**Kick-off: closed bench electroporator for cell therapy**

Our customers make cell therapies in clean rooms. They open cell membranes with high-voltage pulses so that a payload can enter. Today they do this by hand, in small open portions. They need a bench instrument that treats a whole batch in a closed, sterile, single-use fluid set.

**Treatment**
- Batches of 5 to 25 mL, the largest within 30 minutes. Every cell gets the same treatment.
- Fields up to 750 V/cm for 5 ms, and 300 V/cm for 25 ms, in saline buffer of 1.3 to 1.5 S/m.
- Cells enter the field at 15 °C or below, from a 22 °C room.

**Fits and limits**
- The set is gamma-sterilised. Customers join their bags with a sterile tube welder that takes tube of 2.4 x 4 mm or 3.2 x 6.4 mm.
- At most 750 mm wide, and 650 mm deep open or shut. At most 800 mm high shut and 1,250 mm open, because of shelves.
- At most 60 kg, so that two people can lift it.
- 100 to 240 V through an IEC 60320 C14 inlet, at most 1,200 VA. Records leave by USB or network.

**Use and safety**
- No hand action above 40 N.
- No pulse while a user can reach live parts. Electrical safety to IEC 61010-1.
- A spill of 100 mL stays away from the electronics.
- Surfaces are wiped daily with 70% ethanol.

**Business**
- 300 instruments a year. It is a premium product: reliability comes before cost. The sets are used once, in tens of thousands a year, and must be cheap.
- We are a small instrument builder. We can't pay for hardened tools for the instrument's large parts; the sets can carry their own tooling. Final assembly is by hand, with ordinary tools.

**Design reasoning**

## What the pulse asks of the chamber

At 1.4 S/m a field of 750 V/cm drives 1.4 x 75,000 = 105,000 A/m². It heats the liquid by 1.4 x 75,000² / 4.18 million = 1,900 K/s, or 9 K in 5 ms. So the cells must arrive cold, and long pulses belong to low fields.

| Choice | Taken | Alternative, and why it loses |
|---|---|---|
| Volume per pulse | 1 mL portions | All 25 mL across the same 30 mm gap: 833 mm², 87 A at 2,250 V, nearly 200 kW |
| Chamber | 6.5 bore, 30 gap: 33.2 mm², 1.0 mL, 3.5 A | 4 mm gap: only 300 V, but 26 A, so 7.5 times the electrode charge in the same millilitre |
| Deck | Upright | Lying: chamber and electrodes stand 96 mm tall on the set, or lie down and trap air between the electrodes |
| Access | Top-hinged door | Side-hinged, 648 wide: about 1,190 mm deep when open |
| Liquid valves | Stopped pump rollers | One pump with separate valves: more drives to load and fail |

Pulsing a steady flow loses too: cells near the wall move slowly and would get more pulses.

## Filling, sealing and draining 1 mL

The chamber stands upright, with its liquid ports at the bottom and its vent at the top. A spring holds the upper electrode 7 mm high while the portion enters and air leaves. A lead screw then lowers a carriage by 10.6 mm: 1.2 of gap, 7 of electrode travel and 2.4 of overtravel.

The carriage pushes through a leaf of spring steel, 0.8 x 24, of about 31 N/mm. Play and give should take 0.8 of the overtravel (an estimate to be tested). The rest gives 1.6 x 31 = 50 N. At the clamp's edge that is 50 x 26 / 2.56 = 510 MPa, which hard 301 spring steel bears (it yields at about 965 MPa). The leaf is also the upper contact. An acetal holder takes the force under the lower electrode.

## Moving and cooling the cells

Three bought peristaltic pumps fill the mixing cup, feed the chamber and drain it. Six rollers stand 60 degrees apart and the track spans 100, so one always pinches the tube. The gap is 1.28 against two tube walls of 1.6.

The cup holds about 88 mL. Its paddle ends about 2 mm above the floor, so that a 5 mL batch is stirred too.

On its way to the chamber the tube lies in a 126 mm aluminium block, cooled by a Peltier module. The groove is 3.7 wide for a 4 mm tube, so both flanks touch it. It holds 126 x 4.5 = 0.57 mL, about half a portion.

## One push to load the set

One moulded tray carries tubes, cup, chamber and stopcock. Two pegs guide it, a leaf spring catches its handle, and two magnets hold its foot. Gears and stopcock engage from the front. All three pump lids must be open first, which is the price of a flat set.

The deck has windows at the live contacts, which leave 12 mm or more to either side.

## A door that stays over the instrument

The door turns 118 degrees about an axis 685 mm above the bench. Open, it reaches 1,096 mm high and some 32 mm ahead of the housing. Two 50 N gas springs act at 39 mm from the hinge when shut and 38 mm when open, so they push it upward at both ends. They use 128 of their 150 mm stroke.

A locking switch at each side lies in the supply of the charger's relay. Their two 10 N latches ask for 20 x 363 / 435 = 17 N at the grip.

Below the deck, a welded floor with a 6 mm kerb keeps spills from the boards.

## Making 300 instruments and many more sets

| Pieces | Material | Process, and what it asks |
|---|---|---|
| Pan, walls, bay floor, roof | Steel DC01, 2 mm | Laser, bend, weld, powder; one bend radius |
| Hinge lugs; door levers | Steel S235; stainless 304; 5 mm | Laser, tap; levers reamed |
| Deck, plinth rails | Aluminium 6061-T6 | Laser, drill, tap |
| Door, covers, screen recess, bag tray | Cast polyurethane | Casting without hardened tools; walls 3 to 6 mm, few undercuts |
| Window | Polycarbonate | Routed; round corners |
| Pegs, rest and magnet posts, coupling | Aluminium 6061-T6 | Turned, anodised |
| Cooling block, capping plate | Aluminium 6061-T6 | Milled |
| Chamber holder, carriage | Acetal | Milled; they insulate the contacts |
| Contacts | Spring steel 301, phosphor bronze | Laser, form, gold-plate |
| Spill seal, cooler gasket | Silicone, foam | Laser-cut sheet |
| Tray | HIPS | Injection-moulded; draft, even walls |
| Cup, lid, paddle, chamber, cap | Copolyester | Injection-moulded; welding ridges on lid and cap |
| Gears | PA6 | Injection-moulded; 0.45 extra between centres for meshing and swelling |
| Electrodes | Stainless 316 | Turned, gold-plated |

Pumps, motors, gas springs, switches, supply, charger, computer, screen, stopcock and filters are bought.

## Order of assembly

1. Press in the nuts, weld the chassis, fit rails and castors.
2. Build up the deck on the bench.
3. Fit supply and charger while the front is open, then the front cover with its screen, then the deck.
4. Fit switches, levers and gas springs; hang the door and set its seams.
5. Add top and side covers, then boards and guard from the rear; close the rear panel.

The sets are built separately.

## Against the brief

| Target | Verdict |
|---|---|
| 5 to 25 mL in 30 minutes | To be tested; 25 portions leave 72 s each |
| 750 V/cm for 5 ms, 300 V/cm for 25 ms | Peak voltage met: 2,250 V needed, the charger gives 3,000 V. Missed over 25 ms, where the field sags by more than 20%; over 5 ms it sags by about 5% |
| Same treatment for every cell | To be tested |
| 15 °C or below | To be tested; 0.7 mL stands in uncooled tube after the block, and its warming has to be worked out |
| Gamma, sterile welding | Tube sizes met: 2.4 x 4 lines, 3.2 x 6.4 tails; sterility, and polypropylene parts after gamma, to be tested |
| Width, depth | Met: 648 mm; 541 mm shut, about 575 mm open. In between, the door sweeps out to about 730 mm |
| Height | Met: 697 mm shut, 1,096 mm open |
| 60 kg | Open until the larger bank is weighed: 52 kg without it, which leaves it 8 kg |
| Mains, 1,200 VA | Met: C14 inlet; loads of about 380 W on a 600 W supply for 100 to 240 V |
| USB or network | Met: both |
| 40 N by hand | Estimated at 27 N at most, for pulling the set off; to be tested |
| No pulse when open | Two door switches in series cut off the charger and release the relay (not drawn yet) that dumps the bank; to be tested |
| IEC 61010-1 | To be tested, once creepage at 3,000 V is worked out |
| 100 mL spill | The floor holds (596 x 109 - 296 x 60) x 6 = 283 mL, less 47 under the bag tray; splashes through the deck's windows and the door's top seam to be tested |
| Ethanol | To be tested on paint and window |
| 300 a year without hardened tools for large parts | Tools met: large parts are cast, or lasered and bent. The caster must confirm the moulds' life |
| Assembly by hand | Reach with ordinary tools to be tried on the first instrument |
| Reliability | No life worked out yet; pumps, capping drive and latches need an endurance test |
| Cheap sets | Not costed; parts, tooling and labour must be priced before release |

Weak spots, both still open:

- **Pulse sag.** A 143 µF bank, which the program doesn't draw, loses about 1.1% a millisecond into 650 ohm, so a 25 ms pulse ends over 20% down. The bank must grow: 5 x 143 = 715 µF would lose no more in 25 ms than this one does in 5, but its room, weight and dumping time have to be worked out. The customers must also say whether a sag of 5% will do. The model that follows makes no allowance for the larger bank yet, and can't be released until it does.
- **Pump lids.** Only the drag of two small O-rings keeps each open lid up. The latch holds the lid against the tube with an estimated margin of 1.3. Both need a sample; if either slips, the rings or the latch springs must be stiffer.

design.py (build123d, millimetres) builds the pieces and their assembly, and ends with product, the parts list, where each made piece names the folder of its shop programs. Its other words: bodies: what moves as one, the first standing still; joins: how the copies of a body hold; joints: a tree, each at 0 in the pose drawn; stops: copies that meet at the end of a range; loops: pins that close a linkage; couples: gears, screws, belts and cables; followers: pushed along until they touch; springs: their two ends; cables: drawn only; order: each copy with the way it comes from, and how far; show: about six seconds of the product at work; pushed: stays until it is moved on; bends: pressed aside as the other moves; in_place: wound, tied or threaded where it sits; yearly: how many are made in a year; spec: the ratings, loads, sizes and flows of such a product. Part 1 of 3:

FILE: design.py
"""Closed flow-through cell electroporator: housing, lifting door, process deck and single-use cartridge."""
from functools import cache
from math import acos, atan2, copysign, cos, degrees, pi, radians, sin, tan

from build123d import *


# Housing. Side outlines are (y, z, radius).
HALF, FLAT_HALF, REAR, WALL, SEAM, GAP = 324, 304, 270, 6, 285, 1
FRONT_Y, FRONT_LEAN, SIDE_Y, SIDE_LEAN = -236, 11.5, -178, 9.5
CROWN = [(699, 32), (40, 683, 1500), (REAR, 641, 28)]
SHOULDER = [(659, 22), (40, 650, 1500), (REAR, 622, 28)]
BEVEL = [(0, FLAT_HALF, 128, 48), (0.45, 316, 82, 52), (1, HALF, 63, 54)]  # share of the way back, half width, chin, corner
PANEL_IN, PANEL_OUT, PANEL_ROLL, PANEL_FOOT, LEDGE, NOTCH_Y = 313, 318, 45, 64, 20, -160
DOOR_ZONE = [(-320, SEAM), (-45, SEAM, 22), (24, 720), (-320, 720)]
HOOD_ZONE = [(-320, SEAM), (-219, SEAM, 8), (-184, 314, 8), (-169, 314), (-169, 380), (-320, 380)]
RECESS, RECESS_HALF, RECESS_R = [(-320, 143), (-256, 143, 14), (-131, 268, 14), (-166, 318, 14), (-320, 362)], 136, 12
PANE, PANE_T = [(297, 363, 8), (297, 22, 8), (157, 22, 8), (149, 66, 26)], 3  # right half, on the leaning front
SIGHT = [(276, 344, 2), (276, 45, 2), (173, 45, 2), (134, 87, 2)]
BEZEL, BEZEL_T, PICTURE, LAMP, USB = (208, 156), 2, (156, 118), (-95, 42), (-115, -17)
FRONT = Plane((0, FRONT_Y, SEAM), (1, 0, 0), (0, -cos(radians(FRONT_LEAN)), sin(radians(FRONT_LEAN))))
SCREEN = Plane((0, -195, 204), (1, 0, 0), (0, -1, 1))

# Chassis
T, INNER, PAN_Z, ROOF_Z, PAN_FRONT, PAN_REAR, PLATE_T = 2, 298, 74, 606, -208, 266, 5
RAIL_X, RAIL_T, CASTOR_X, CASTOR_Y = 225, 20, 212, (-134, 190)
DECK_Y, DECK_T, DECK_Z = -75, 5, (288, 660)
HINGE, DOOR_OPEN, LEVER_X, LUG_X = (17, 685), 118, 270, 261
LEVER_BOLTS, STRUT_EYE, STRUT_FOOT, STRUT_X, STRUT_W = [(-28, -26), (-58, -26)], (-35, -66), (-20, -330), 283, 16  # from the hinge
LOCK_MOUTH, LOCK_W, KEY_T, BUFFER, SILL_Z, BAG_TRAY = (-166, 372), 28, 2, (230, -198), 288, (222, -155)
LOCK_X, LUG_TAB, HOOK, HOOK_D = INNER - LOCK_W / 2, (26, 46), (-120, 604), 4
SUPPLY, CHARGER, CONTROL, PULSE, UNIT = (-115, -80), (115, -80), (-170, 150), (100, 150), (115, 200)
CONTROL_SIZE, PULSE_SIZE, STANDOFF, BOARD_T, GUARD_H = (180, 120), (280, 160), 12, 1.6, 85
COMPUTER, INLET, REAR_FAN, REAR_EARTH, RELAY, AIR_INLET = (-150, 230), (200, 230), (0, 470), (150, 210), (0, -90), (0, -148)
BEAM, BEAM_Y, CLINCH, KERB_Y, KERB = (40, 20), 47, 5.4, -190, 6  # CLINCH: hole for an M4 self-clinching nut

# Deck and cartridge. Places are (x, z); heights count forward from the deck or from the tray's back.
TRAY_Y, TRAY_WALL, DRAFT, RIM_H, WING_H, BOX_H, CHANNEL_H = -108, 2, 1, 28, 32, 24, 14
TRAY = [(-267, 593, 6), (-267, 480, 6), (-249, 468, 6), (-249, 424, 8), (-203, 424, 4), (-185, 406, 4), (152, 406, 4), (169, 424, 4), (221, 424, 8), (221, 593, 6)]
TRAY_TOP, HANDLE, WINGS, TABS, TAB_Z = 593, (-90, 72, 585, 630), [(-267, -243), (199, 221)], (-169, 107), 601
TRAY_BOX = [(-29, 586, 3), (-29, 558, 6), (3, 536, 6), (3, 429, 5), (174, 429, 8), (174, 592, 5), (66, 592), (66, 586)]
CLIPS, AIR_HOLE, AIR_SLOT = [(-220, 454), (192, 458)], (-230, 482), (-233, 502)
RIM_NOTCHES = [*((x, TRAY_TOP) for x in (-207, -189, -140, 90, 191)), (-220, 424), (202, 424)]
PUMPS, TRACK, PUMP_EXIT, PUMP_WRAP, PUMP_HINGE, LID_OPEN = [(-180, 321), (-52, 458), (180, 321)], 20, 8, radians(50), (30, 5), 75
BOLT_AT, BOLT_D, BOLT_L, BOLT_COLLAR, BOLT_RANGE = (1.5, 37), 4, 9, (5, 3), (-0.3, 1.5)  # a pump's two opposed latch bolts
BOLT_X, BOLT_SPRING, BOLT_SPRING_L, BOLT_BITE = 16, (4.8, 3.6), 11, 1  # the spring is 16 long when free
TONGUE_W, TONGUE_T, TONGUE_TIP, TONGUE_ROOT, TONGUE_NOTCH, TONGUE_LEAD, TONGUE_PLAY = 6, 4.5, -6, 15, 1.5, (2, 3.7), 0.5  # on the pump's lid
HINGE_RING_X, HINGE_RING = 26.7, (2, 0.75)  # two dry O-rings 2.5 x 1.5, 70 Shore A, drag on the hinge pin and keep a pump's lid up
TUBE, TUBE_BORE, TUBE_Y, TUBE_R, GRIP = 4, 2.4, -100, 10, 0.3  # weldable pump tube, its least free bend, and its squeeze in forks and groove
TAIL, TAIL_L, TAIL_Z, TAIL_X = (6.4, 3.2), 200, 388, (-255, 215)
CUP, CUP_R, CUP_H, CUP_WALL, HOOD_R, LID_SOCKET = (-148, -122, 518), 28, 54, 1.8, 32, 22
MODULE, TEETH, ADDENDUM, GEAR_H, HUB_H, GEAR_Z, SHELF_Z = 1, 28, 1.4, 8, 5, 10, 23  # above the cup's rim
CENTRES = MODULE * TEETH + 0.45  # the play lets the cartridge's gear drop into mesh, and the nylon swell
VALVE, VALVE_H, SENSOR, READER = (-210, 536), 12, (140, 522), (-70, 560)
PEGS, PEG_TIP = [(x, TAB_Z) for x in TABS], 18
RESTS = [(VALVE[0] + 16, VALVE[1] + 6.5), (VALVE[0] - 6.5, VALVE[1] - 16)]  # they also stop the valve drive
MAGNETS, MAGNET, KEEPER, AIR_GAP = [(-225, 436), (194, 440)], (10, 3), (16, 1), 0.3  # each holds the tray's foot with 10 N
COOLER, COOLER_SIZE, COOLER_Y, SLOT, SLIDER_W, PELTIER_T = (87, 462), (126, 44), -116, (22, 151, 15), 25, 4
SLIDER_TRAVEL = SLOT[1] - SLOT[0] - SLIDER_W
COOLER_NOSE, COOLER_FOOT, SINK, SINK_BASE, FIN, FIN_PITCH, GASKET_T = 22, 6, (150, 68), 8, 25, 11, 6
COOLER_WINDOW, CUT_OUT = (COOLER_SIZE[0] + 4, COOLER_SIZE[1] + 4, 4), (-46, -FIN_PITCH / 2)
PAD, CHAMBER, CARTRIDGE_OUT = (76, 552), (76, -98, 508), 60
BORE, FIELD, LIFT, SEAT, CAP_Z, CAP_H, SPRING_L, PORT_Z, VENT_Z = 6.5, 30, 7, 35.5, 44, 12, 18, 1.5, 40  # 1 mL
STEM_TOP, SPRING_D, SPRING_WIRE = CAP_Z + CAP_H + SPRING_L + 4, 9, 0.9
SADDLES, RIDGE = (9, 27), 0.4  # RIDGE: energy director of an ultrasonic weld
GUIDE_L, GUIDE_X, DRIVE_Y, LEAD, CAP_PLATE_T, LEAF_T, LEAF_GAP, OVERTRAVEL = 40, 25, 56, 1, 12, 0.8, 1.2, 2.4
LEAF_HALF, LEAF_ROOT, CLAMP_T = 12, (26, 40), 2
STROKE, CARRIAGE_Z = LEAF_GAP + LIFT + OVERTRAVEL, CHAMBER[2] + STEM_TOP + LEAF_GAP
HOLDER, HOLDER_Z, HOLDER_T, ANVIL_H, PIN_L, CLIP_T = (27, -16, 30), 502, 9, 30, 18, 0.5  # half width, foot and top
ANVIL_TOP, ANVIL_RAMP, CRADLE = CHAMBER[2] - PIN_L - 0.2 - HOLDER_Z, 2, (0, CHAMBER[2] + sum(SADDLES) / 2 - HOLDER_Z)
CATCH_Z, CATCH_W, CATCH_T, DECK_EARTH = 646, 30, 1, (10, 560)
CATCH_ARM, CATCH_RISE, CATCH_VEE, CATCH_LEAD = 31.4, 1.8, 4.5, 11  # the handle spring's arm, its height over the lip, its vee and lead-in
LIP_Z, LIP_LEAD, LIP_BARB = HANDLE[3] + 6, 4, 3  # the lip on the handle's back edge: its crest, and its barb's length and depth
LIP = [(HANDLE[3] - TRAY_WALL, 0), (HANDLE[3] - TRAY_WALL, TRAY_WALL), (LIP_Z - TRAY_WALL, TRAY_WALL), (LIP_Z, 0), (LIP_Z - TRAY_WALL, -LIP_LEAD), (LIP_Z - LIP_BARB, -LIP_LEAD), (LIP_Z - LIP_BARB - 0.2, 0)]
GROMMETS, DECK_PORTS = [(116, 503), (CUP[0], 592), (-LOCK_X, 330), (LOCK_X, 330)], [(SENSOR[0], SENSOR[1] + 10), READER]  # for cables

DECK, TRAY_BACK, BACK = Plane.XZ.offset(-DECK_Y), Plane.XZ.offset(-TRAY_Y), Plane.XZ.offset(-PAN_REAR)
X, Y, Z, CUT, SIDES = Vector(1, 0, 0), Vector(0, 1, 0), Vector(0, 0, 1), Mode.SUBTRACT, (-1, 1)
LOCK = Plane((0, *LOCK_MOUTH), Vector(0, *LOCK_MOUTH).sub(Vector(0, *HINGE)).cross(X), X)  # its x is the way in which the door draws the keys out
LATCH = Plane((0, *BOLT_AT), X, Vector(0, *BOLT_AT) - Vector(0, *PUMP_HINGE))  # its y is the way in which a pump's lid draws the tongues out


def grid(dx, dy, about=(0, 0)):
    return sorted({(about[0] + i * dx, about[1] + j * dy) for i in SIDES for j in SIDES})


# Screw patterns
RAIL_HOLES = grid(35, 175, (0, 25))
FRONT_HOLES, SIDE_HOLES, TOP_HOLES = grid(230, 84, (0, 181)), [(-150, 140), (220, 140), (220, 560), (60, 560)], grid(200, 70, (0, 150))
RECESS_HOLES, REAR_HOLES = grid(153, 45, (0, -80)), [(x, z) for x in (-250, 0, 250) for z in (98, 592)]
DECK_HOLES = [(x, z) for x in (-235, 100, 235) for z in (299, 648)]
UNIT_HOLES, GUARD_HOLES = [p for unit in (SUPPLY, CHARGER) for p in grid(40, UNIT[1] / 2 + 7, unit)], grid(60, PULSE_SIZE[1] / 2 + 20, PULSE)
BOARD_HOLES = {size: grid(size[0] / 2 - 6, size[1] / 2 - 6) + more for size, more in ((CONTROL_SIZE, grid(0, 54, (-32, 0))), (PULSE_SIZE, [(-134, -45), (20, -2)]))}
STANDOFFS = [(x + u, y + v) for (x, y), size in ((CONTROL, CONTROL_SIZE), (PULSE, PULSE_SIZE)) for u, v in BOARD_HOLES[size]]
LOCK_HOLES, KEY_HOLES, PAN_EARTHS = grid(17, 0, (-50, 0)), grid(0, 10, (33, 0)), [(0, 0), (0, -35)]
PAN_NUTS = UNIT_HOLES + GUARD_HOLES + PAN_EARTHS + [RELAY]
UNDER_DECK = [p for pump in PUMPS for p in grid(27, 0, pump)] + grid(0, 15, DECK_PORTS[0]) + grid(12, 0, READER)
BLOCK_HOLES, SINK_HOLES, FAN_HOLES, MOTOR_HOLES = grid(28, 1.5 * FIN_PITCH), grid(70, 1.5 * FIN_PITCH), grid(25, 25), grid(8.5, 0)
SINK_PORTS = grid(42, 0, (0, FIN_PITCH / 2))  # for the leads of Peltier module and thermistor
BRACKET_HOLES, CATCH_HOLES = grid(20, 0, (0, 18)), grid(9, 0, ((HANDLE[0] + HANDLE[1]) / 2, CATCH_Z))
HOLDER_HOLES, CLIP_HOLES, LEAF_HOLES, STEPPER_HOLES = grid(22, 0), grid(0, 3.5, (0, 7.5)), grid(6, 0, (0, LEAF_ROOT[0] + 5)), grid(15.5, 15.5)
CAP_PLATE_Z = CARRIAGE_Z - GUIDE_L
CAP_PLATE_HOLES = grid(GUIDE_X, 0, (CHAMBER[0], CAP_PLATE_Z - CAP_PLATE_T / 2))
COMPUTER_HOLES, INLET_HOLES, REAR_FAN_HOLES = grid(68, 16), grid(20, 0), grid(52.5, 52.5)

# Pin 1 of each board connector, and its number of pins
CONTROL_PORTS = {"supply": (-72, -50, 2), "screen": (-54, -36, 2), "peltier": (-18, -50, 2), "sink fan": (0, -50, 2), "rear fan": (14, -50, 2),
                 "mixer": (28, -50, 2), "valve": (42, -50, 2), "left switch": (-56, -50, 4), "right switch": (54, -50, 4), "lamp": (70, -50, 2),
                 "input pump": (-72, 52, 4), "mixer pump": (-48, 52, 4), "output pump": (-24, 52, 4), "capper": (0, 52, 4), "computer": (22, 52, 4), "sensor": (44, 52, 3), "thermistor": (62, 52, 2),
                 "pulse": (66, 30, 8), "setting": (72, -22, 2), "relay": (72, -10, 2)}
POWER_PORTS = ("supply", "peltier")
PULSE_PORTS = {"plus": (-125, 14, 1), "minus": (-125, -12, 1), "earth": (-125, -37, 1), "upper": (68, 14, 1), "lower": (117, 14, 1), "control": (-123, -52, 8)}


# Modelling aids: those that return nothing add a feature to the open BuildPart.
def at(point, axis=Z):
    return Plane(Vector(point), z_dir=axis).location


def path(points, radii, close=False):
    """Straight runs with a bend of the given radius at each corner."""
    edges, ends = [], []
    for k, (p, r) in enumerate(zip(points, radii)):
        a, b = (points[k - 1] - p).normalized(), (points[(k + 1) % len(points)] - p).normalized()
        if r <= 0 or not close and k in (0, len(points) - 1):
            ends.append((p, p))
            continue
        half = radians(a.get_angle(b)) / 2
        ends.append((p + a * (r / tan(half)), p + b * (r / tan(half))))
        edges.append(Edge.make_three_point_arc(ends[-1][0], p + (a + b).normalized() * (r / sin(half) - r), ends[-1][1]))
    runs = zip(ends, ends[1:] + ends[:1] * close)
    return Wire(edges + [Edge.make_line(a[1], b[0]) for a, b in runs if (a[1] - b[0]).length > 1e-6])


def outline(corners, inset=0):
    """A face from corners (u, v) or (u, v, radius), drawn in by inset."""
    if sum(a[0] * b[1] - a[1] * b[0] for a, b in zip(corners, corners[1:] + corners[:1])) < 0:
        corners = corners[::-1]
    given, points, radii = [Vector(c[0], c[1]) for c in corners], [], []
    for k, (p, c) in enumerate(zip(given, corners)):
        a, b = (p - given[k - 1]).normalized(), (given[(k + 1) % len(given)] - p).normalized()
        points.append(p + Z.cross(a + b) * (inset / (1 + a.dot(b))))
        radii.append(c[2] - inset * (1 if a.cross(b).Z > 0 else -1) if c[2:] else 0)
    return Face(path(points, radii, close=True))


def span(u0, u1, v0, v1, r=0):
    return [(u, v, r) if r else (u, v) for u, v in ((u0, v0), (u1, v0), (u1, v1), (u0, v1))]


def rect(w, h, r=0, about=(0, 0)):
    return span(about[0] - w / 2, about[0] + w / 2, about[1] - h / 2, about[1] + h / 2, r)


def both_sides(half):
    return half + [(-c[0], *c[1:]) for c in half[::-1]]


def prism(corners, start, end, plane=Plane.XY, mode=Mode.ADD, inset=0, taper=0):
    face = plane.offset(start).location * outline(corners, inset)
    extrude(face, abs(end - start), plane.z_dir * (1 if end > start else -1), taper=taper, mode=mode)


def rods(places, d, start, end, plane=Plane.XY, mode=Mode.ADD):
    add([Solid.make_cylinder(d / 2, abs(end - start), Plane(plane.from_local_coords((u, v, min(start, end))), z_dir=plane.z_dir)) for u, v in places], mode=mode)


def holes(places, d, start, end, plane=Plane.XY):
    rods(places, d, start, end, plane, CUT)


def slots(places, d, play, start, end, plane=Plane.XY):
    """Holes drawn out along the plane's x."""
    for place in places:
        prism(rect(d + play, d, d / 2, place), start, end, plane, CUT)


def grille(place, start, end):
    with BuildSketch(Plane.XY.offset(start)) as vents:
        with Locations(place):
            with GridLocations(9, 48, 11, 2):
                SlotOverall(44, 5, rotation=90)
    extrude(vents.sketch, end - start, mode=CUT)


def spin(profile, mode=Mode.ADD):
    revolve(Plane.XZ.location * outline(profile), Axis.Z, mode=mode)


def strip(line, t, r, start, end, plane):
    """Sheet of thickness t bent along a middle line, with inside radius r."""
    points, left, right = [Vector(p) for p in line], [], []
    for k, p in enumerate(points):
        a = (p - points[k - 1] if k else points[1] - p).normalized()
        b = (points[k + 1] - p).normalized() if k < len(points) - 1 else a
        shift, turn = Z.cross(a + b) * (t / 2 / (1 + a.dot(b))), a.cross(b).Z
        for side, way in ((left, 1), (right, -1)):
            q = p + shift * way
            side.append((q.X, q.Y, r + t * (turn * way < 0)) if abs(turn) > 1e-6 else (q.X, q.Y))
    prism(left + right[::-1], start, end, plane)


def turned(profile):
    with BuildPart() as p:
        spin(profile)
    return p.part


O = [(0, 0)]


# Housing
def front_y(z, share=0):
    """The front (share 0), the edge of the side covers (1), or between them."""
    return (1 - share) * (FRONT_Y + (z - SEAM) * tan(radians(FRONT_LEAN))) + share * (SIDE_Y + (z - SEAM) * tan(radians(SIDE_LEAN)))


def flank(share, foot=PANEL_FOOT):
    top = [tuple(a + share * (b - a) for a, b in zip(c, s)) for c, s in zip(CROWN, SHOULDER)]
    return [(front_y(foot, share), foot), (front_y(top[0][0], share), *top[0]), *top[1:], (REAR, foot, 36)]


@cache
def upper_shell():
    """The white skin of door and top cover, with a ledge for the blue panels."""
    with BuildPart() as p:
        prism(flank(0), 0, FLAT_HALF, Plane.YZ)
        loft([Plane.YZ.offset(half).location * outline(flank(share)) for share, half, *_ in BEVEL])
        prism(flank(1, 0)[:-2] + [(REAR + 20, SHOULDER[2][1] - 2), (REAR + 20, 0)], PANEL_IN, HALF + 1, Plane.YZ, CUT, inset=-0.4)
        prism(flank(0), 0, INNER + 3, Plane.YZ, CUT, inset=WALL)
        loft([Plane.YZ.offset(x).location * outline(flank(share), WALL) for x, share in ((INNER + 3, 0), (PANEL_IN - 5, 0.25))], mode=CUT)
        mirror(about=Plane.YZ)
    return p.part


@cache
def recess_room(wall=0):
    with BuildPart() as p:
        prism(RECESS, -RECESS_HALF - wall, RECESS_HALF + wall, Plane.YZ, inset=-wall)
        fillet([e for e in p.edges() if abs(e.center().X) > RECESS_HALF - 1 and e.center().Y > RECESS[0][0] + 1], RECESS_R + wall)
    return p.part


def hinge_notches():
    for s in SIDES:
        prism(rect(23, 40, 0, HINGE), s * (LUG_X - 7), s * (LEVER_X + 15), Plane.YZ, CUT)


def finger_notch():
    prism(rect(11, 24, 4, (NOTCH_Y, SEAM)), -HALF - 1, HALF + 1, Plane.YZ, CUT)


def from_hinge(points):
    return [(HINGE[0] + c[0], HINGE[1] + c[1], *c[2:]) for c in points]


def make_door():
    with BuildPart() as hood:
        add(recess_room(5))
        prism(HOOD_ZONE, -HALF, HALF, Plane.YZ, Mode.INTERSECT, inset=GAP / 2)
        split(bisect_by=FRONT.offset(-1), keep=Keep.BOTTOM)
    with BuildPart() as ribs:  # carry the hinge levers, in holes wide enough to set the seams, and the switch keys
        for s in SIDES:
            prism(from_hinge(span(-69, -17, -37, 10)), s * (LEVER_X - 14), s * LEVER_X, Plane.YZ)
            prism(shifted(span(-60, -15, -2, 34), LOCK_MOUTH), s * (LOCK_X + KEY_T / 2), s * (INNER - 2), Plane.YZ)
        prism(flank(0), -HALF, HALF, Plane.YZ, Mode.INTERSECT, inset=2)
        holes(from_hinge(LEVER_BOLTS), 7, -HALF, HALF, Plane.YZ)
        holes(KEY_HOLES, 3.4, -HALF, HALF, LOCK)
    with BuildPart() as p:
        add(upper_shell())
        prism(DOOR_ZONE, -HALF - 1, HALF + 1, Plane.YZ, Mode.INTERSECT, inset=GAP / 2)
        for s in SIDES:
            prism(flank(1), s * (INNER + 4), s * HALF, Plane.YZ, CUT, inset=LEDGE)
            prism(span(front_y(SILL_Z) + 4, BUFFER[1] + 6, SILL_Z, SILL_Z + 8), s * (BUFFER[0] - 15), s * (BUFFER[0] + 15), Plane.YZ)  # sills
        add([hood.part, ribs.part])
        add(recess_room(), mode=CUT)
        prism(both_sides(PANE), -PANE_T, 1, FRONT, CUT, inset=-0.5)
        prism(both_sides(SIGHT), -WALL - 1, 1, FRONT, CUT)
        hinge_notches()
        finger_notch()
    return p.part


def make_window():
    with BuildPart() as p:
        prism(both_sides(PANE), -PANE_T, 0)
    return p.part


def make_top_cover():
    with BuildPart() as bosses:
        rods(TOP_HOLES, 12, ROOF_Z + T, HINGE[1])
        prism(flank(0), -HALF, HALF, Plane.YZ, Mode.INTERSECT, inset=2)
    with BuildPart() as p:
        add(upper_shell())
        split(bisect_by=Plane.XY.offset(ROOF_Z + 6))
        prism(DOOR_ZONE, -HALF - 1, HALF + 1, Plane.YZ, CUT, inset=-GAP / 2)
        add(bosses.part)
        holes(TOP_HOLES, 3.4, ROOF_Z, ROOF_Z + 16)
        hinge_notches()
    return p.part


def nose(wall=0, backs=(0, 0, 0)):
    """The lower front, lofted from its flat face back to the side covers."""
    sections = []
    for (share, half, chin, r), back in zip(BEVEL, backs):
        foot, top = (Vector(0, front_y(z, share) + back, z) for z in (chin + wall, SEAM))
        sections.append(Plane(foot, X, X.cross(top - foot)).location * outline(both_sides([(half - wall, 300), (half - wall, 0, r - wall)])))
    return Solid.make_loft([section.outer_wire() for section in sections])


def make_front_cover():
    with BuildPart() as bosses:
        rods(FRONT_HOLES, 12, -PAN_FRONT, 280, Plane.XZ)
        add(nose(2, (2, 1, 30)), mode=Mode.INTERSECT)
        holes(FRONT_HOLES, 3.4, -PAN_FRONT, -PAN_FRONT + 14, Plane.XZ)
    with BuildPart() as p:
        add(nose())
        add(nose(5, (5, 3, 1)), mode=CUT)
        split(bisect_by=Plane.XY.offset(SEAM - GAP / 2), keep=Keep.BOTTOM)
        for s in SIDES:  # ledge along the seam
            prism(span(front_y(SEAM) + 2, PAN_FRONT - 1, SEAM - 6, SEAM - GAP / 2), s * (RECESS_HALF + 5.5), s * (FLAT_HALF - 2), Plane.YZ)
        add(bosses.part)
        rods(RECESS_HOLES, 11, -14, -3, FRONT)
        holes(RECESS_HOLES, 3.4, -14, -3, FRONT)
        add(recess_room(), mode=CUT)
    return p.part


@cache
def side_panel():
    """The dished blue panel, rolled under at its foot; the door seam parts it."""
    def roll(x, foot, r, mode):
        prism([(250, 700), (250, foot), (x, foot, r), (x, 700)], -300, 300, Plane.XZ, mode)

    with BuildPart() as under:
        prism(flank(1, 0), INNER, HALF + 1, Plane.YZ, inset=15)
        roll(PANEL_OUT, PANEL_FOOT + 2, PANEL_ROLL, CUT)
    with BuildPart() as p:
        prism(flank(1), INNER + T + 1, HALF, Plane.YZ, inset=0.3)
        roll(HALF + 0.5, PANEL_FOOT - 1, PANEL_ROLL + 8, Mode.INTERSECT)
        loft([Plane.YZ.offset(x).location * outline(flank(1, 0), inset) for x, inset in ((PANEL_OUT, 15), (HALF + 0.5, 1.5))], mode=CUT)
        add(under.part, mode=CUT)
        roll(PANEL_IN, PANEL_FOOT + 7, PANEL_ROLL - 5, CUT)
    return p.part


def make_side_cover(side):
    with BuildPart() as p:
        add(side_panel())
        prism(DOOR_ZONE, 0, HALF + 1, Plane.YZ, CUT, inset=-GAP)
        rods(SIDE_HOLES, 12, INNER + T, PANEL_IN + 1, Plane.YZ)
        holes(SIDE_HOLES, 3.4, INNER, PANEL_IN + 1, Plane.YZ)
    return p.part if side > 0 else p.part.mirror(Plane.YZ)


def make_cheek(side):
    with BuildPart() as p:
        add(side_panel())
        prism(DOOR_ZONE, 0, HALF + 1, Plane.YZ, Mode.INTERSECT, inset=GAP)
        finger_notch()
    return p.part if side > 0 else p.part.mirror(Plane.YZ)


def make_recess():
    with BuildPart() as p:
        add(recess_room(5))
        split(bisect_by=FRONT.offset(-5.1), keep=Keep.BOTTOM)
        for place in RECESS_HOLES:  # ears
            prism(rect(30, 18, 4, (place[0] * 0.97, place[1])), -18, -14, FRONT)
        add(recess_room(), mode=CUT)
        prism(HOOD_ZONE, -HALF, HALF, Plane.YZ, CUT, inset=-GAP / 2)
        holes(RECESS_HOLES, 4.5, -19, -13, FRONT)
        prism(rect(*BEZEL, 6), -BEZEL_T, 1, SCREEN, CUT, inset=-0.5)
        prism(rect(PICTURE[0] + 20, PICTURE[1] + 20, 2), -6, 1, SCREEN, CUT)
        prism(rect(8, 16, 1, USB), -6, 1, SCREEN, CUT, inset=-0.3)
        holes([LAMP], 5, -6, 1, SCREEN)
    return p.part


def make_bezel():
    with BuildPart() as p:
        prism(rect(*BEZEL, 6), -BEZEL_T, 0)
        prism(rect(*PICTURE, 1), -BEZEL_T, 0, mode=CUT)
        holes([LAMP], 3.1, -BEZEL_T, 0)
    return p.part


# Chassis
def make_rail():
    with BuildPart() as p:
        prism(rect(100, 404, 16, (0, 25)), -RAIL_T, 0)
        holes(RAIL_HOLES, 5, -RAIL_T, 0)
        holes([(CASTOR_X - RAIL_X, y) for y in CASTOR_Y], 8, -RAIL_T, 0)
    return p.part


def rail_screws():
    return [(s * RAIL_X + x, y) for s in SIDES for x, y in RAIL_HOLES]


def make_pan():
    front, rear, z = PAN_FRONT + T / 2, PAN_REAR - T / 2, PAN_Z + T / 2
    with BuildPart() as p:
        strip([(front, 110), (front, z), (rear, z), (rear, 110)], T, T, -INNER, INNER, Plane.YZ)
        for places, d in ((rail_screws(), 5.5), (PAN_NUTS, CLINCH), (STANDOFFS, 4.2)):
            holes(places, d, PAN_Z, PAN_Z + T)
        slots(FRONT_HOLES, 4.5, 3, -PAN_FRONT - T, -PAN_FRONT, Plane.XZ)
        holes(REAR_HOLES, CLINCH, 0, T, BACK)
        grille(AIR_INLET, PAN_Z, PAN_Z + T)  # the rear fan draws this air up between supply and charger
    return p.part


def make_side_plate():
    with BuildPart() as p:
        prism([(PAN_FRONT, PAN_Z), (PAN_REAR, PAN_Z), (PAN_REAR, ROOF_Z + T), (DECK_Y + DECK_T, ROOF_Z + T, 5), (DECK_Y + DECK_T, DECK_Z[1], 3), (front_y(DECK_Z[1]) + 28, DECK_Z[1], 10), (PAN_FRONT, SEAM)], 0, T, Plane.YZ)
        holes(SIDE_HOLES, 5.5, 0, T, Plane.YZ)
        holes(LOCK_HOLES, CLINCH, 0, T, LOCK)
        holes([HOOK], CLINCH, 0, T, Plane.YZ)
        holes(from_hinge([STRUT_FOOT]), 10.2, 0, T, Plane.YZ)
    return p.part


def make_bay_floor():
    front, rear, z = PAN_FRONT + T / 2, DECK_Y + DECK_T + T / 2, SEAM - T / 2
    with BuildPart() as p:
        strip([(front, 250), (front, z), (rear, z), (rear, 307)], T, T, -INNER, INNER, Plane.YZ)
        prism(span(-RECESS_HALF - 8, RECESS_HALF + 8, -260, -131, 10), 240, SEAM, mode=CUT)
        for pump in PUMPS[::2]:
            prism(rect(66, 46, 3, pump), -DECK_T - T, -DECK_T, DECK, CUT)
        slots(FRONT_HOLES, 4.5, 3, -PAN_FRONT - T, -PAN_FRONT, Plane.XZ)
        holes(DECK_HOLES, CLINCH, -DECK_T - T, -DECK_T, DECK)
    return p.part


def make_spill_seal():
    lip, edge = RECESS_HALF + 4, RECESS_HALF + 12
    with BuildPart() as p:
        prism(both_sides([(edge, -124, 6), (edge, KERB_Y + KERB, 2), (INNER, KERB_Y + KERB), (INNER, KERB_Y), (lip, KERB_Y), (lip, -138.1, 18)]), 0, KERB)
    return p.part


def make_beam():  # carries the hinge lugs
    with BuildPart() as p:
        prism(rect(*BEAM, 3), -INNER, INNER, Plane.YZ)
        prism(rect(*BEAM, 3), -INNER, INNER, Plane.YZ, CUT, inset=T)
    return p.part


def make_roof():
    front, rear, z = DECK_Y + DECK_T + T / 2, PAN_REAR - T / 2, ROOF_Z + T / 2
    with BuildPart() as p:
        strip([(front, DECK_Z[1] - 2), (front, z), (rear, z), (rear, 578)], T, T, -INNER, INNER, Plane.YZ)
        for s in SIDES:
            prism(rect(96, 200, 4, (s * INNER, HINGE[0] - 92)), ROOF_Z, DECK_Z[1], mode=CUT)
            prism(span(s * LUG_X, s * (LUG_X + PLATE_T), *(HINGE[0] + y for y in LUG_TAB)), ROOF_Z, ROOF_Z + T, mode=CUT, inset=-0.1)
        slots(TOP_HOLES, 4.5, 3, ROOF_Z, ROOF_Z + T)
        holes(DECK_HOLES, CLINCH, -DECK_T - T, -DECK_T, DECK)
        holes(REAR_HOLES, CLINCH, 0, T, BACK)
    return p.part


def shifted(places, by):
    return [(u + by[0], v + by[1]) for u, v in places]


def make_rear_panel():
    with BuildPart() as p:
        prism(both_sides([(PANEL_IN - 6, ROOF_Z + 5, 3), (PANEL_IN - 6, PAN_Z + 2, 30)]), -T, 0)
        holes(REAR_HOLES + shifted(REAR_FAN_HOLES, REAR_FAN), 4.5, -T, 0)
        holes(shifted(COMPUTER_HOLES, COMPUTER) + shifted(INLET_HOLES, INLET), 3.4, -T, 0)
        holes([REAR_EARTH], CLINCH, -T, 0)
        prism(rect(112, 28, 2, COMPUTER), -T, 0, mode=CUT)
        prism(rect(29, 60, 2, INLET), -T, 0, mode=CUT)  # IEC 60320 C14 module
        grille(REAR_FAN, -T, 0)
    return p.part


def make_guard():
    half, top = PULSE_SIZE[1] / 2 + 10, GUARD_H
    with BuildPart() as p:
        strip([(-half - 18, 0.5), (-half, 0.5), (-half, top), (half, top), (half, 0.5), (half + 18, 0.5)], 1, 1, -PULSE_SIZE[0] / 2 - 5, PULSE_SIZE[0] / 2 + 5, Plane.YZ)
        holes(shifted(GUARD_HOLES, (-PULSE[0], -PULSE[1])), 4.5, 0, 1)
    return p.part


def make_board(size):
    with BuildPart() as p:
        prism(rect(*size), 0, BOARD_T)
        holes(BOARD_HOLES[size], 3.2, 0, BOARD_T)
    return p.part


# Door gear
def make_hinge_lug():
    foot = ROOF_Z + T - HINGE[1]
    tab = [(LUG_TAB[0], foot), (LUG_TAB[0], foot - T + 0.2), (LUG_TAB[1], foot - T + 0.2), (LUG_TAB[1], foot)]  # locates it in the roof
    with BuildPart() as p:
        prism([(-9, 9, 9), (-9, -12, 10), (12, foot), *tab, (60, foot), (40, -24, 8), (9, -16, 4), (9, 9, 9)], 0, PLATE_T)
        holes(O, 5, 0, PLATE_T)
    return p.part


def make_lever():
    with BuildPart() as p:
        prism([(10, 10, 10), (-10, 10, 10), (-10, -14, 3), (-67, -14, 8), (-67, -36, 8), (-37, -84, 9), (10, -30, 20)], 0, PLATE_T)
        holes(O, 10, 0, PLATE_T)
        holes(LEVER_BOLTS + [STRUT_EYE], 5, 0, PLATE_T)
    return p.part


BUSH = [(3.1, -2.8), (7, -2.8), (7, 0), (5.03, 0), (5.03, 6.3), (4.6, 6.8), (3.1, 6.8)]
POST = [(2.5, 0), (8, 0), (8, INNER - STRUT_X - STRUT_W / 2), (5, INNER - STRUT_X - STRUT_W / 2), (5, 9), (2.5, 9)]


def strut_length(angle):
    eye = Vector(STRUT_EYE).rotate(Axis.Z, -angle)
    return (eye - Vector(STRUT_FOOT)).length


STRUT_STROKE, FULL_STROKE, PISTON = strut_length(DOOR_OPEN) - strut_length(0), 150, 216


def make_strut(part):  # each eye is drawn in one with its two spacers
    eye, gland = (0, strut_length(0))[part == "tube"], PISTON - STRUT_STROKE
    with BuildPart() as p:
        if part == "rod":
            spin([(0, 5), (3, 5), (3, PISTON), (6, PISTON), (6, PISTON + 5), (0, PISTON + 5)])
        else:
            spin([(3.05, gland - 15), (7.5, gland - 15), (7.5, eye - 14), (4, eye - 12), (4, eye - 5), (0, eye - 5), (0, gland + FULL_STROKE + 5), (6.05, gland + FULL_STROKE + 5), (6.05, gland), (3.05, gland)])
        rods([(0, eye)], 14, 0.2 - STRUT_W / 2, STRUT_W / 2 - 0.2, Plane.YZ)
        holes([(0, eye)], 6.1, -STRUT_W, STRUT_W, Plane.YZ)
    return p.part


# Deck; its pieces are built with z pointing forward.
def make_deck():
    with BuildPart() as p:
        prism(span(-INNER + 1, INNER - 1, *DECK_Z, 3), -DECK_T, 0)
        windows = [rect(44, 44, 2, pump) for pump in PUMPS] + [rect(*COOLER_WINDOW, COOLER)]
        windows += [rect(2 * LEAF_HALF + 24, GUIDE_L + 18, 4, (CHAMBER[0], CARRIAGE_Z - GUIDE_L / 2 + 7)), rect(28, 36, 4, (CHAMBER[0], HOLDER_Z + 8))]  # 12 clear of the live contacts
        for window in windows:
            prism(window, -DECK_T, 0, mode=CUT)
        tapped = shifted(BRACKET_HOLES, (CUP[0], CUP[2] + SHELF_Z)) + shifted(HOLDER_HOLES, (CHAMBER[0], HOLDER_Z)) + CATCH_HOLES
        for places, d in ((DECK_HOLES + CAP_PLATE_HOLES + MAGNETS, 4.5), (PEGS + RESTS, 4.1), (UNDER_DECK + shifted(SINK_HOLES, COOLER) + shifted(MOTOR_HOLES, VALVE), 3.4), (tapped, 3),
                          ([DECK_EARTH], 4), ([VALVE], VALVE_SEAT), (DECK_PORTS, 8), (GROMMETS, 10)):
            holes(places, d, -DECK_T, 0)
    return p.part


def peg_profile(length, tip):
    """A post, tapped M4 at its foot."""
    nose = [(5, length), (2.5, length), (2.5, length + tip - 4), (1, length + tip)] if tip else [(5, length - 0.3), (4.7, length)]
    return [(0, PEG_TAP), (2, PEG_TAP), (2, 0), (4.7, 0), (5, 0.3), *nose, (0, length + tip)]


PEG_TAP, VALVE_SEAT, POST_L = 11, 7.1, DECK_Y - TRAY_Y - KEEPER[1]
PEG, REST = peg_profile(DECK_Y - TRAY_Y + RIM_H - 3, PEG_TIP), peg_profile(DECK_Y - TRAY_Y, 0)
POCKET = (MAGNET[0] + 0.1, MAGNET[1] + AIR_GAP)
MAGNET_POST = [*REST[:3], (6.7, 0), (7, 0.3), (7, POST_L - 0.3), (6.7, POST_L), (POCKET[0] / 2, POST_L), (POCKET[0] / 2, POST_L - POCKET[1]), (0, POST_L - POCKET[1])]
HOOK_STUD, HOOK_RUN, HOOK_R, HOOK_ANGLE, HOOK_TIP = T + 2, 12, 6, 60, 8


def make_hook():  # a bag up to 85 wide and 28 thick hangs flat along the left wall
    corner = Vector(0, 0, HOOK_RUN + HOOK_R * tan(radians(HOOK_ANGLE / 2)))
    tip = corner + Vector(0, sin(radians(HOOK_ANGLE)), cos(radians(HOOK_ANGLE))) * (corner.Z - HOOK_RUN + HOOK_TIP)
    with BuildPart() as p:
        with BuildSketch(Plane.XY.offset(-HOOK_STUD)):
            Circle(HOOK_D / 2)
        sweep(path=path([Vector(0, 0, -HOOK_STUD), corner, tip], [HOOK_R] * 3))
    return p.part


# The vee meets the handle's lip in the last 10 of the push, when the pegs already carry the tray. Spring (20 N/mm) and handle (10 N/mm) give 2.2 between them, for a push of 10 N.
def make_catch():  # its vee drops in front of the lip and stays pressed on it by 0.6; a pull of 10 N lifts it again
    over = LIP_Z + CATCH_RISE - CATCH_Z
    vee = [(over, CATCH_ARM), (over - CATCH_VEE, CATCH_ARM + CATCH_VEE), (over + 1, CATCH_ARM + CATCH_VEE + CATCH_LEAD)]
    with BuildPart() as p:
        strip([(7, CATCH_T / 2), (over, CATCH_T / 2), *vee], CATCH_T, 4 * CATCH_T, -CATCH_W / 2, CATCH_W / 2, Plane.YZ)
        holes(grid(9, 0), 3.4, 0, CATCH_T)
    return p.part


GROOVE = (TUBE - GRIP) / 2


def make_cooler():  # the groove is narrower than the tube, which presses on both flanks all along
    nose = DECK_Y - COOLER_Y + DECK_T - PELTIER_T
    with BuildPart() as p:
        prism(rect(*COOLER_SIZE, 3), 0, COOLER_FOOT)
        prism(rect(COOLER_SIZE[0], COOLER_NOSE), COOLER_FOOT, nose + 3)
        prism(both_sides([(GROOVE + 1, nose + 3), (GROOVE, nose + 2), (GROOVE, nose - TUBE / 2, 1.5)]), -COOLER_SIZE[0], COOLER_SIZE[0], Plane.YZ, CUT)
        holes(BLOCK_HOLES, 3.4, 0, COOLER_FOOT)
        holes(SINK_PORTS[1:], 3.1, 0, 20)  # thermistor
    return p.part


def make_gasket():  # closed-cell foam, squeezed by a third: it shuts the deck's window and keeps the block's back dry
    with BuildPart() as p:
        prism(rect(*COOLER_WINDOW), 0, GASKET_T)
        prism(rect(40, 40), 0, GASKET_T, mode=CUT)
        prism(rect(2 * SINK_PORTS[1][0] + 6, 6, 3, (0, SINK_PORTS[1][1])), 0, GASKET_T, mode=CUT)
        holes(BLOCK_HOLES, 6, 0, GASKET_T)
    return p.part


def sink_section():
    corners = [(-SINK[1] / 2, 0), (SINK[1] / 2, 0)]
    for k in range(3, -4, -1):
        corners += [(k * FIN_PITCH + 1, -SINK_BASE), (k * FIN_PITCH + 1, -SINK_BASE - FIN), (k * FIN_PITCH - 1, -SINK_BASE - FIN), (k * FIN_PITCH - 1, -SINK_BASE)]
    return corners[:2] + corners[3:-1]


def make_sink():
    with BuildPart() as p:
        prism(sink_section(), -SINK[0] / 2, SINK[0] / 2, Plane.YZ)
        holes(BLOCK_HOLES + SINK_HOLES + FAN_HOLES, 3, -SINK_BASE, 0)
        holes(SINK_PORTS, 6, -SINK_BASE, 0)
    return p.part


def make_motor_bracket():
    axis = DECK_Y - CUP[1] - CENTRES
    with BuildPart() as p:
        strip([(26, T / 2), (T / 2, T / 2), (T / 2, axis + 12)], T, T, -26, 26, Plane.YZ)
        holes(BRACKET_HOLES, 3.4, 0, T)
        holes(shifted(MOTOR_HOLES, (0, axis)), 3.4, -T, 0, Plane.XZ)
        holes([(0, axis)], 7.5, -T, 0, Plane.XZ)
    return p.part


COUPLING_L, COUPLING_SLOT, COUPLING_MOUTH, SET_SCREW_Z, STOP_PIN_Z, STOP_PIN_HOLE = 25.5, (3.5, 8), 7.5, 4, 13.5, 2.98
COUPLING = [(2.025, 0), (7.5, 0), (8, 0.5), (8, COUPLING_L - 0.5), (7.5, COUPLING_L), (0, COUPLING_L), (0, 10), (2.025, 10)]


def make_coupling():  # its flared slot turns the stopcock's blade into line from 40 degrees off
    half = COUPLING_SLOT[0] / 2
    lead = (COUPLING_MOUTH / 2 - half) / tan(radians(30))
    with BuildPart() as p:
        spin(COUPLING)
        prism(both_sides([(COUPLING_MOUTH / 2, COUPLING_L), (half, COUPLING_L - lead), (half, COUPLING_L - COUPLING_SLOT[1])]), -9, 9, Plane.YZ, CUT)
        holes([(0, SET_SCREW_Z)], 3, 0, 9, Plane.YZ)
        holes([(0, STOP_PIN_Z)], STOP_PIN_HOLE, -9, 9, Plane.YZ)
    return p.part


def make_holder():  # its anvil takes the capping force from the lower electrode
    half, foot, top = HOLDER
    with BuildPart() as p:
        prism(span(-half, half, foot, top, 3), 0, ANVIL_H)
        prism(span(-half, half, ANVIL_TOP, top), HOLDER_T, ANVIL_H, mode=CUT)
        prism([(ANVIL_TOP - ANVIL_RAMP, ANVIL_H), (ANVIL_TOP, ANVIL_H), (ANVIL_TOP, ANVIL_H - ANVIL_RAMP / tan(radians(30)))], -half, half, Plane.YZ, CUT)
        holes(HOLDER_HOLES, 3.4, 0, HOLDER_T)
        holes(CLIP_HOLES + [CRADLE], 3, 0, HOLDER_T)
    return p.part


def make_lower_contact():  # two arms, each opened 1 by the entering pin and left pressing by 0.3
    axis = DECK_Y - CHAMBER[1] - HOLDER_T
    with BuildPart() as p:
        strip(both_sides([(5, axis + 8), (2.1, axis + 4), (6, CLIP_T / 2)]), CLIP_T, 1, 4.5, 10.5, Plane.XZ)
        prism(span(-4, 4, -5, 15), 0, CLIP_T)
        holes(CLIP_HOLES, 3.4, 0, CLIP_T)
    return p.part


# Capping drive, about the chamber's axis
def make_capping_plate():
    with BuildPart() as p:
        prism(span(-33, 33, DECK_Y + DECK_T - CHAMBER[1], DRIVE_Y + 22, 2), -CAP_PLATE_T, 0)
        holes([(0, DRIVE_Y)], 23, -CAP_PLATE_T, 0)
        holes(grid(GUIDE_X, 0, (0, DRIVE_Y)), 5, -CAP_PLATE_T, 0)
        holes(shifted(STEPPER_HOLES, (0, DRIVE_Y)), 3.4, -CAP_PLATE_T, 0)
        holes(shifted(STEPPER_HOLES, (0, DRIVE_Y)), 6.5, -4, 0)
        holes(grid(GUIDE_X, 0, (0, -CAP_PLATE_T / 2)), 4, 0, -11, Plane.XZ.offset(CHAMBER[1] - DECK_Y - DECK_T))
    return p.part


def make_carriage():
    with BuildPart() as p:
        prism(both_sides([(LEAF_HALF, LEAF_ROOT[0] - 2, 2), (LEAF_HALF, DRIVE_Y - 10, 7), (GUIDE_X + 8, DRIVE_Y - 10, 3), (GUIDE_X + 8, DRIVE_Y + 10, 3)]), STROKE - GUIDE_L, 0)
        holes(grid(GUIDE_X, 0, (0, DRIVE_Y)), 6.1, -GUIDE_L, 0)
        holes([(0, DRIVE_Y)], 6, -GUIDE_L, 0)
        holes(LEAF_HOLES, 4, -8, 0)
    return p.part


def make_upper_contact():
    with BuildPart() as p:
        prism(both_sides([(LEAF_HALF / 2, -5, 2), (LEAF_HALF, LEAF_ROOT[0] - 2, 10), (LEAF_HALF, LEAF_ROOT[1], 2)]), 0, LEAF_T)
        holes(LEAF_HOLES, 3.4, 0, LEAF_T)
    return p.part


def make_leaf_clamp():  # the leaf bends at its edge, clear of the holes
    with BuildPart() as p:
        prism(span(-LEAF_HALF, LEAF_HALF, *LEAF_ROOT, 1), 0, CLAMP_T)
        holes(LEAF_HOLES, 3.4, 0, CLAMP_T)
    return p.part


def make_bag_tray():
    with BuildPart() as p:
        prism(rect(140, 56, 10), 20, 0, taper=3)
        prism(rect(140, 56, 10), 20, 3, mode=CUT, inset=3, taper=3)
    return p.part


# Cartridge
def hood(wall, mode):
    r, axis = HOOD_R - wall, TRAY_Y - CUP[1]
    with BuildPart() as p:
        lean = radians(DRAFT)
        prism(both_sides([(r / cos(lean) + axis * tan(lean), 0), (r * tan(pi / 4 - lean / 2), axis + r, r)]), -CUP[2] + 5, -CUP[2] - 60, Plane.XZ)
        prism(span(-50, 50, CUP[2] - 2 - 2 * wall, CUP[2] + 54 - wall), 0, 60, mode=Mode.INTERSECT, taper=DRAFT)
        fillet([e for e in p.edges() if e.center().Y > CUP[2] + 40 and e.center().Z > 1], 8 - wall)
    add(p.part.moved(Pos(CUP[0], 0)), mode=mode)


def wing(x0, x1):
    return span(x0, x1, 492, TRAY_TOP, 6)


CHANNEL = span(-10, 190, COOLER[1] - 26, COOLER[1] + 26)


@cache
def tray_form():
    """The tray as seen from the front, before it is hollowed from behind."""
    with BuildPart() as box:
        prism(TRAY_BOX, 0, BOX_H, taper=DRAFT)
        fillet(box.edges().group_by(Axis.Z)[-1], TRAY_WALL)
        prism(CHANNEL, BOX_H, CHANNEL_H, mode=CUT, inset=-2, taper=20)
    with BuildPart() as p:
        prism(TRAY, 0, RIM_H, taper=DRAFT)
        prism(TRAY, RIM_H, TRAY_WALL, mode=CUT, inset=TRAY_WALL, taper=DRAFT)
        prism(span(*HANDLE, 10), 0, RIM_H, taper=DRAFT)
        prism(LIP, HANDLE[0] + 5, HANDLE[1] - 5, Plane.YZ)  # stiffens the handle and catches behind the handle spring
        add(box.part)
        prism(span(*HANDLE, 10), RIM_H, 0, mode=CUT, inset=TRAY_WALL + 0.3, taper=DRAFT)
        for x0, x1 in WINGS:
            prism(wing(x0, x1), 0, WING_H, taper=DRAFT)
            holes([((x0 + x1) / 2, z) for z in (535, 550, 565)], 3.5, WING_H - 0.6, WING_H)
        for place in RIM_NOTCHES:
            prism(rect(4, 6, 0, place), RIM_H, RIM_H - 3, mode=CUT, taper=DRAFT)
        for x in TABS:
            prism([(x - 9, TRAY_TOP - 1.4), (x + 9, TRAY_TOP - 1.4), (x + 9, TAB_Z + 9, 7), (x - 9, TAB_Z + 9, 7)], 0, RIM_H, taper=DRAFT)
            prism(rect(8.5, 13, 3.5, (x, TAB_Z - 0.5)), RIM_H - 1, RIM_H, mode=CUT)
        hood(0, Mode.ADD)
        rods([PAD], 50, BOX_H, BOX_H + 0.4)
        prism(rect(40, 3, 0, (CUP[0], CUP[2] - CUP_H - 6)), 0, 32, taper=DRAFT)  # ledge under the cup
        prism(span(-112, -9, 424, 539, 16), 0, 5, taper=DRAFT)  # bead round the pump
        prism(span(-112, -9, 424, 539, 16), 5, TRAY_WALL, mode=CUT, inset=2, taper=DRAFT)
    return p.part


RISER_X, RUN_Z, TRANSFER_Z, AIR_Y, AIR_Z, DRAIN, RETURN_X = -190, 426, 440, -102, 589, (-4, -88), 163  # the tubes' runs behind the tray
FORKS = [*(((x, RUN_Z), X) for x in (-135, -170)), *(((RISER_X, z), Z) for z in (460, 515)), ((-131, TRANSFER_Z), X), ((-8, PUMPS[1][1] + PUMP_EXIT), X),
         ((RETURN_X, 503), Z, TUBE, COOLER_Y, BOX_H - TRAY_WALL), ((DRAIN[0], 440), Z, TUBE, DRAIN[1]),
         *(((AIR_HOLE[0], z), Z, TUBE, AIR_Y) for z in (510, 565)), *(((x, AIR_Z), X, TUBE, AIR_Y) for x in (-195, -110)),
         *(((x, z), Z, TAIL[0]) for x in TAIL_X for z in (484, 493))]


def fork(place, along, d=TUBE, y=TUBE_Y, root=0):
    """A rib behind the tray with a slot that grips a tube running along X or Z."""
    axis, frame = TRAY_Y - y, Plane((*place, 0), Y if along == X else X, Z)
    prism(rect(d + 3.8, 1.4), root, axis - d / 2 - 1, frame, taper=0.5)
    prism(rect(d - GRIP, 20, (d - GRIP) / 2, (0, axis + d / 2 - 10)), -1, 1, Plane(frame.origin, frame.x_dir, -frame.y_dir), CUT)

def make_tray():
    x, z = PUMPS[1]
    with BuildPart() as box:
        prism(TRAY_BOX, 0, BOX_H - TRAY_WALL, inset=TRAY_WALL, taper=DRAFT)
        prism(CHANNEL, BOX_H, CHANNEL_H - TRAY_WALL, mode=CUT, inset=-2 - TRAY_WALL, taper=20)
    with BuildPart() as p:
        add(tray_form())
        add(box.part, mode=CUT)
        hood(TRAY_WALL, CUT)
        for x0, x1 in WINGS:
            prism(wing(x0, x1), 0, WING_H - TRAY_WALL, mode=CUT, inset=TRAY_WALL, taper=DRAFT)
        for tab in TABS:
            prism(span(tab - 12, tab + 12, TRAY_TOP, TAB_Z + 12), 0, RIM_H - 3, mode=CUT, taper=DRAFT)
        slots([(TABS[0], TAB_Z - 0.1)], 5.3, 2.4, RIM_H - 3, RIM_H)  # both pegs set the height, and the right one alone the side
        holes([(TABS[1], TAB_Z - 0.1)], 5.3, RIM_H - 3, RIM_H)
        floor_openings = [span(x - 35, x + 35, z - 28, z + 76, 12), span(x - 54, x, z - 12, z + 32, 6), span(CUP[0] - 29.5, CUP[0] + 29.5, CUP[2] - CUP_H - 3, CUP[2], 2), rect(9, 30, 3, (CUP[0], CUP[2] - CUP_H - 14))]
        for opening in (*floor_openings, rect(16, 3, 1.5, AIR_SLOT)):
            prism(opening, 0, TRAY_WALL, mode=CUT)
        prism(rect(9, 6, 0, (CUP[0], CUP[2] - CUP_H - 6)), TRAY_WALL, 20, mode=CUT, taper=DRAFT)
        holes([VALVE], 11, 0, TRAY_WALL)
        holes([AIR_HOLE], 8, 0, TRAY_WALL)
        for opening in (span(SLOT[0], SLOT[1], COOLER[1] - SLOT[2], COOLER[1] + SLOT[2]), span(11, 169, COOLER[1] - 12, COOLER[1] + 12, 7)):
            prism(opening, CHANNEL_H - TRAY_WALL, CHANNEL_H, mode=CUT)
        for z0, z1 in ((501, SENSOR[1] - 3), (SENSOR[1] + 3, 564)):
            prism(span(SENSOR[0] - 16, SENSOR[0] + 16, z0, z1, 3), BOX_H - TRAY_WALL, BOX_H, mode=CUT)
        with BuildSketch(Plane.XY.offset(BOX_H - TRAY_WALL)):
            with Locations(PAD):
                with PolarLocations(21, 4, 45):
                    RectangleRounded(5, 14, 1.5)
        extrude(amount=TRAY_WALL + 0.4, mode=CUT)
        prism(rect(26, 1.5, 0, SENSOR), BOX_H - TRAY_WALL, TRAY_Y - COOLER_Y + TUBE / 2, taper=0.5)  # seats the tube in the sensor
        for saddle in SADDLES:  # hold the chamber
            prism(rect(16, 1.7, 0, (CHAMBER[0], CHAMBER[2] + saddle)), BOX_H - TRAY_WALL, TRAY_Y - CHAMBER[1] + 1.5, taper=0.5)
        holes([(CHAMBER[0], TRAY_Y - CHAMBER[1])], BORE + 4.1, -CHAMBER[2] - 30, -CHAMBER[2] - 8, Plane.XZ)
        for args in FORKS:
            fork(*args)
    return p.part


SLIDER_CAP, LEG, BARB_Z = rect(SLIDER_W + 8, 44, 6), SLOT[2] - 0.3, -TRAY_WALL - 0.2


def slider_form():
    with BuildPart() as p:
        prism(SLIDER_CAP, 0.2, 17.5, taper=DRAFT)
        fillet(p.edges().group_by(Axis.Z)[-1], 2.5)
    return p.part


def make_slider():
    tube = TRAY_Y - COOLER_Y + TUBE / 2 - CHANNEL_H
    with BuildPart() as blade:  # wipes the tube into the groove
        prism(rect(24, 1.5), 16, tube - 0.5, taper=0.5)
        prism(both_sides([(13, 16), (13, tube + 2), (6, tube - 0.5)]), -1, 1, Plane.XZ, Mode.INTERSECT)
    with BuildPart() as p:
        add(slider_form())
        prism(SLIDER_CAP, 0.2, 16, mode=CUT, inset=1.5, taper=DRAFT)
        prism(rect(2 * SLIDER_W, 24), 0, 9, mode=CUT, taper=DRAFT)
        for s in SIDES:  # legs, each with two barbs; the rib over a barb lets the core draw
            prism(rect(SLIDER_W + 0.3, 1.6, 0, (0, s * (LEG - 0.65))), 16, -6, taper=0.5)
            for x in (-8, 8):
                prism(rect(3.4, 2, 0, (x, s * (LEG + 0.5))), 16, 0.2, taper=0.5)
                prism([(s * (LEG + u), v) for u, v in ((-0.5, BARB_Z), (1.3, BARB_Z), (1.3, BARB_Z - 0.5), (-0.5, -6))], x - 1.5, x + 1.5, Plane.YZ)
        add(blade.part)
    return p.part


def socket(place, way, start, end):
    """A bonding socket for the 4 mm tube, 5 deep."""
    mouth = at(Vector(place) + way * end, -way)
    add(mouth * Solid.make_cone(TUBE / 2 + 1.3, TUBE / 2 + 1.3 + (end - start) * 0.01, end - start))
    add(mouth * Solid.make_cone(TUBE / 2 + 0.07, TUBE / 2 + 0.02, 5), mode=CUT)


def cup_form(mode=Mode.ADD, wall=0):
    spin([(0, 0), (CUP_R - wall, 0), (CUP_R - 5 - wall, -CUP_H + 3 + wall, 5 - wall), (0, -CUP_H + wall)], mode)


def make_cup():
    with BuildPart() as p:
        cup_form()
        rods(O, 2 * CUP_R, -1.5, 0)
        socket((0, 0, 0), -Z, CUP_H - 1, CUP_H + 6)
        cup_form(CUT, CUP_WALL)
        holes(O, TUBE_BORE, -CUP_H - 2, -CUP_H + 4)
    return p.part


def weld_ridge(r, z):
    """An energy director under a flange, drawn before it melts"""
    return [(r - 0.35, z), (r - 0.05, z - RIDGE), (r + 0.05, z - RIDGE), (r + 0.35, z)]


def make_cup_lid():
    with BuildPart() as p:
        spin([(2.2, 0), (CUP_R - 3.4, 0), (CUP_R - 3.3, -2.5), (CUP_R - 2.1, -2.5), (CUP_R - 1.9, 0), *weld_ridge(CUP_R - CUP_WALL / 2, 0), (HOOD_R - TRAY_WALL - 0.05, 0), (HOOD_R - TRAY_WALL - 0.05, 2),
              (4.9, 2, 1), (4.7, GEAR_Z - 0.2), (3.25, GEAR_Z - 0.2), (3.25, GEAR_Z - 2.2), (2.28, GEAR_Z - 2.2)])
        for s in SIDES:
            socket((s * LID_SOCKET, 0, 0), Z, 1, 7)
        holes(grid(LID_SOCKET, 0), TUBE_BORE, 0, 3)
    return p.part


def flatted(start, end, mode=Mode.ADD, d=4):
    """A 4 mm shaft with a flat on its +x side."""
    with BuildPart() as p:
        rods(O, d, start, end)
        prism(span(d / 2 - 0.5, 3, -3, 3), start, end, mode=CUT)
    add(p.part, mode=mode)


def make_paddle():
    with BuildPart() as p:
        spin([(0, -2.3), (4.5, -2.3), (4.5, -0.3), (2.1, -0.3), (2, GEAR_Z), (0, GEAR_Z)])
        flatted(GEAR_Z, GEAR_Z + GEAR_H)
        prism(rect(26, 3), -2.3, -4.3)
        for s in SIDES:
            loft([Pos(0, 0, z) * outline(span(*sorted((s * a, s * b)), -t, t)) for z, a, b, t in ((-4.3, 3, 13, 1.5), (-CUP_H + 5, 6, 10, 0.8))])
    return p.part
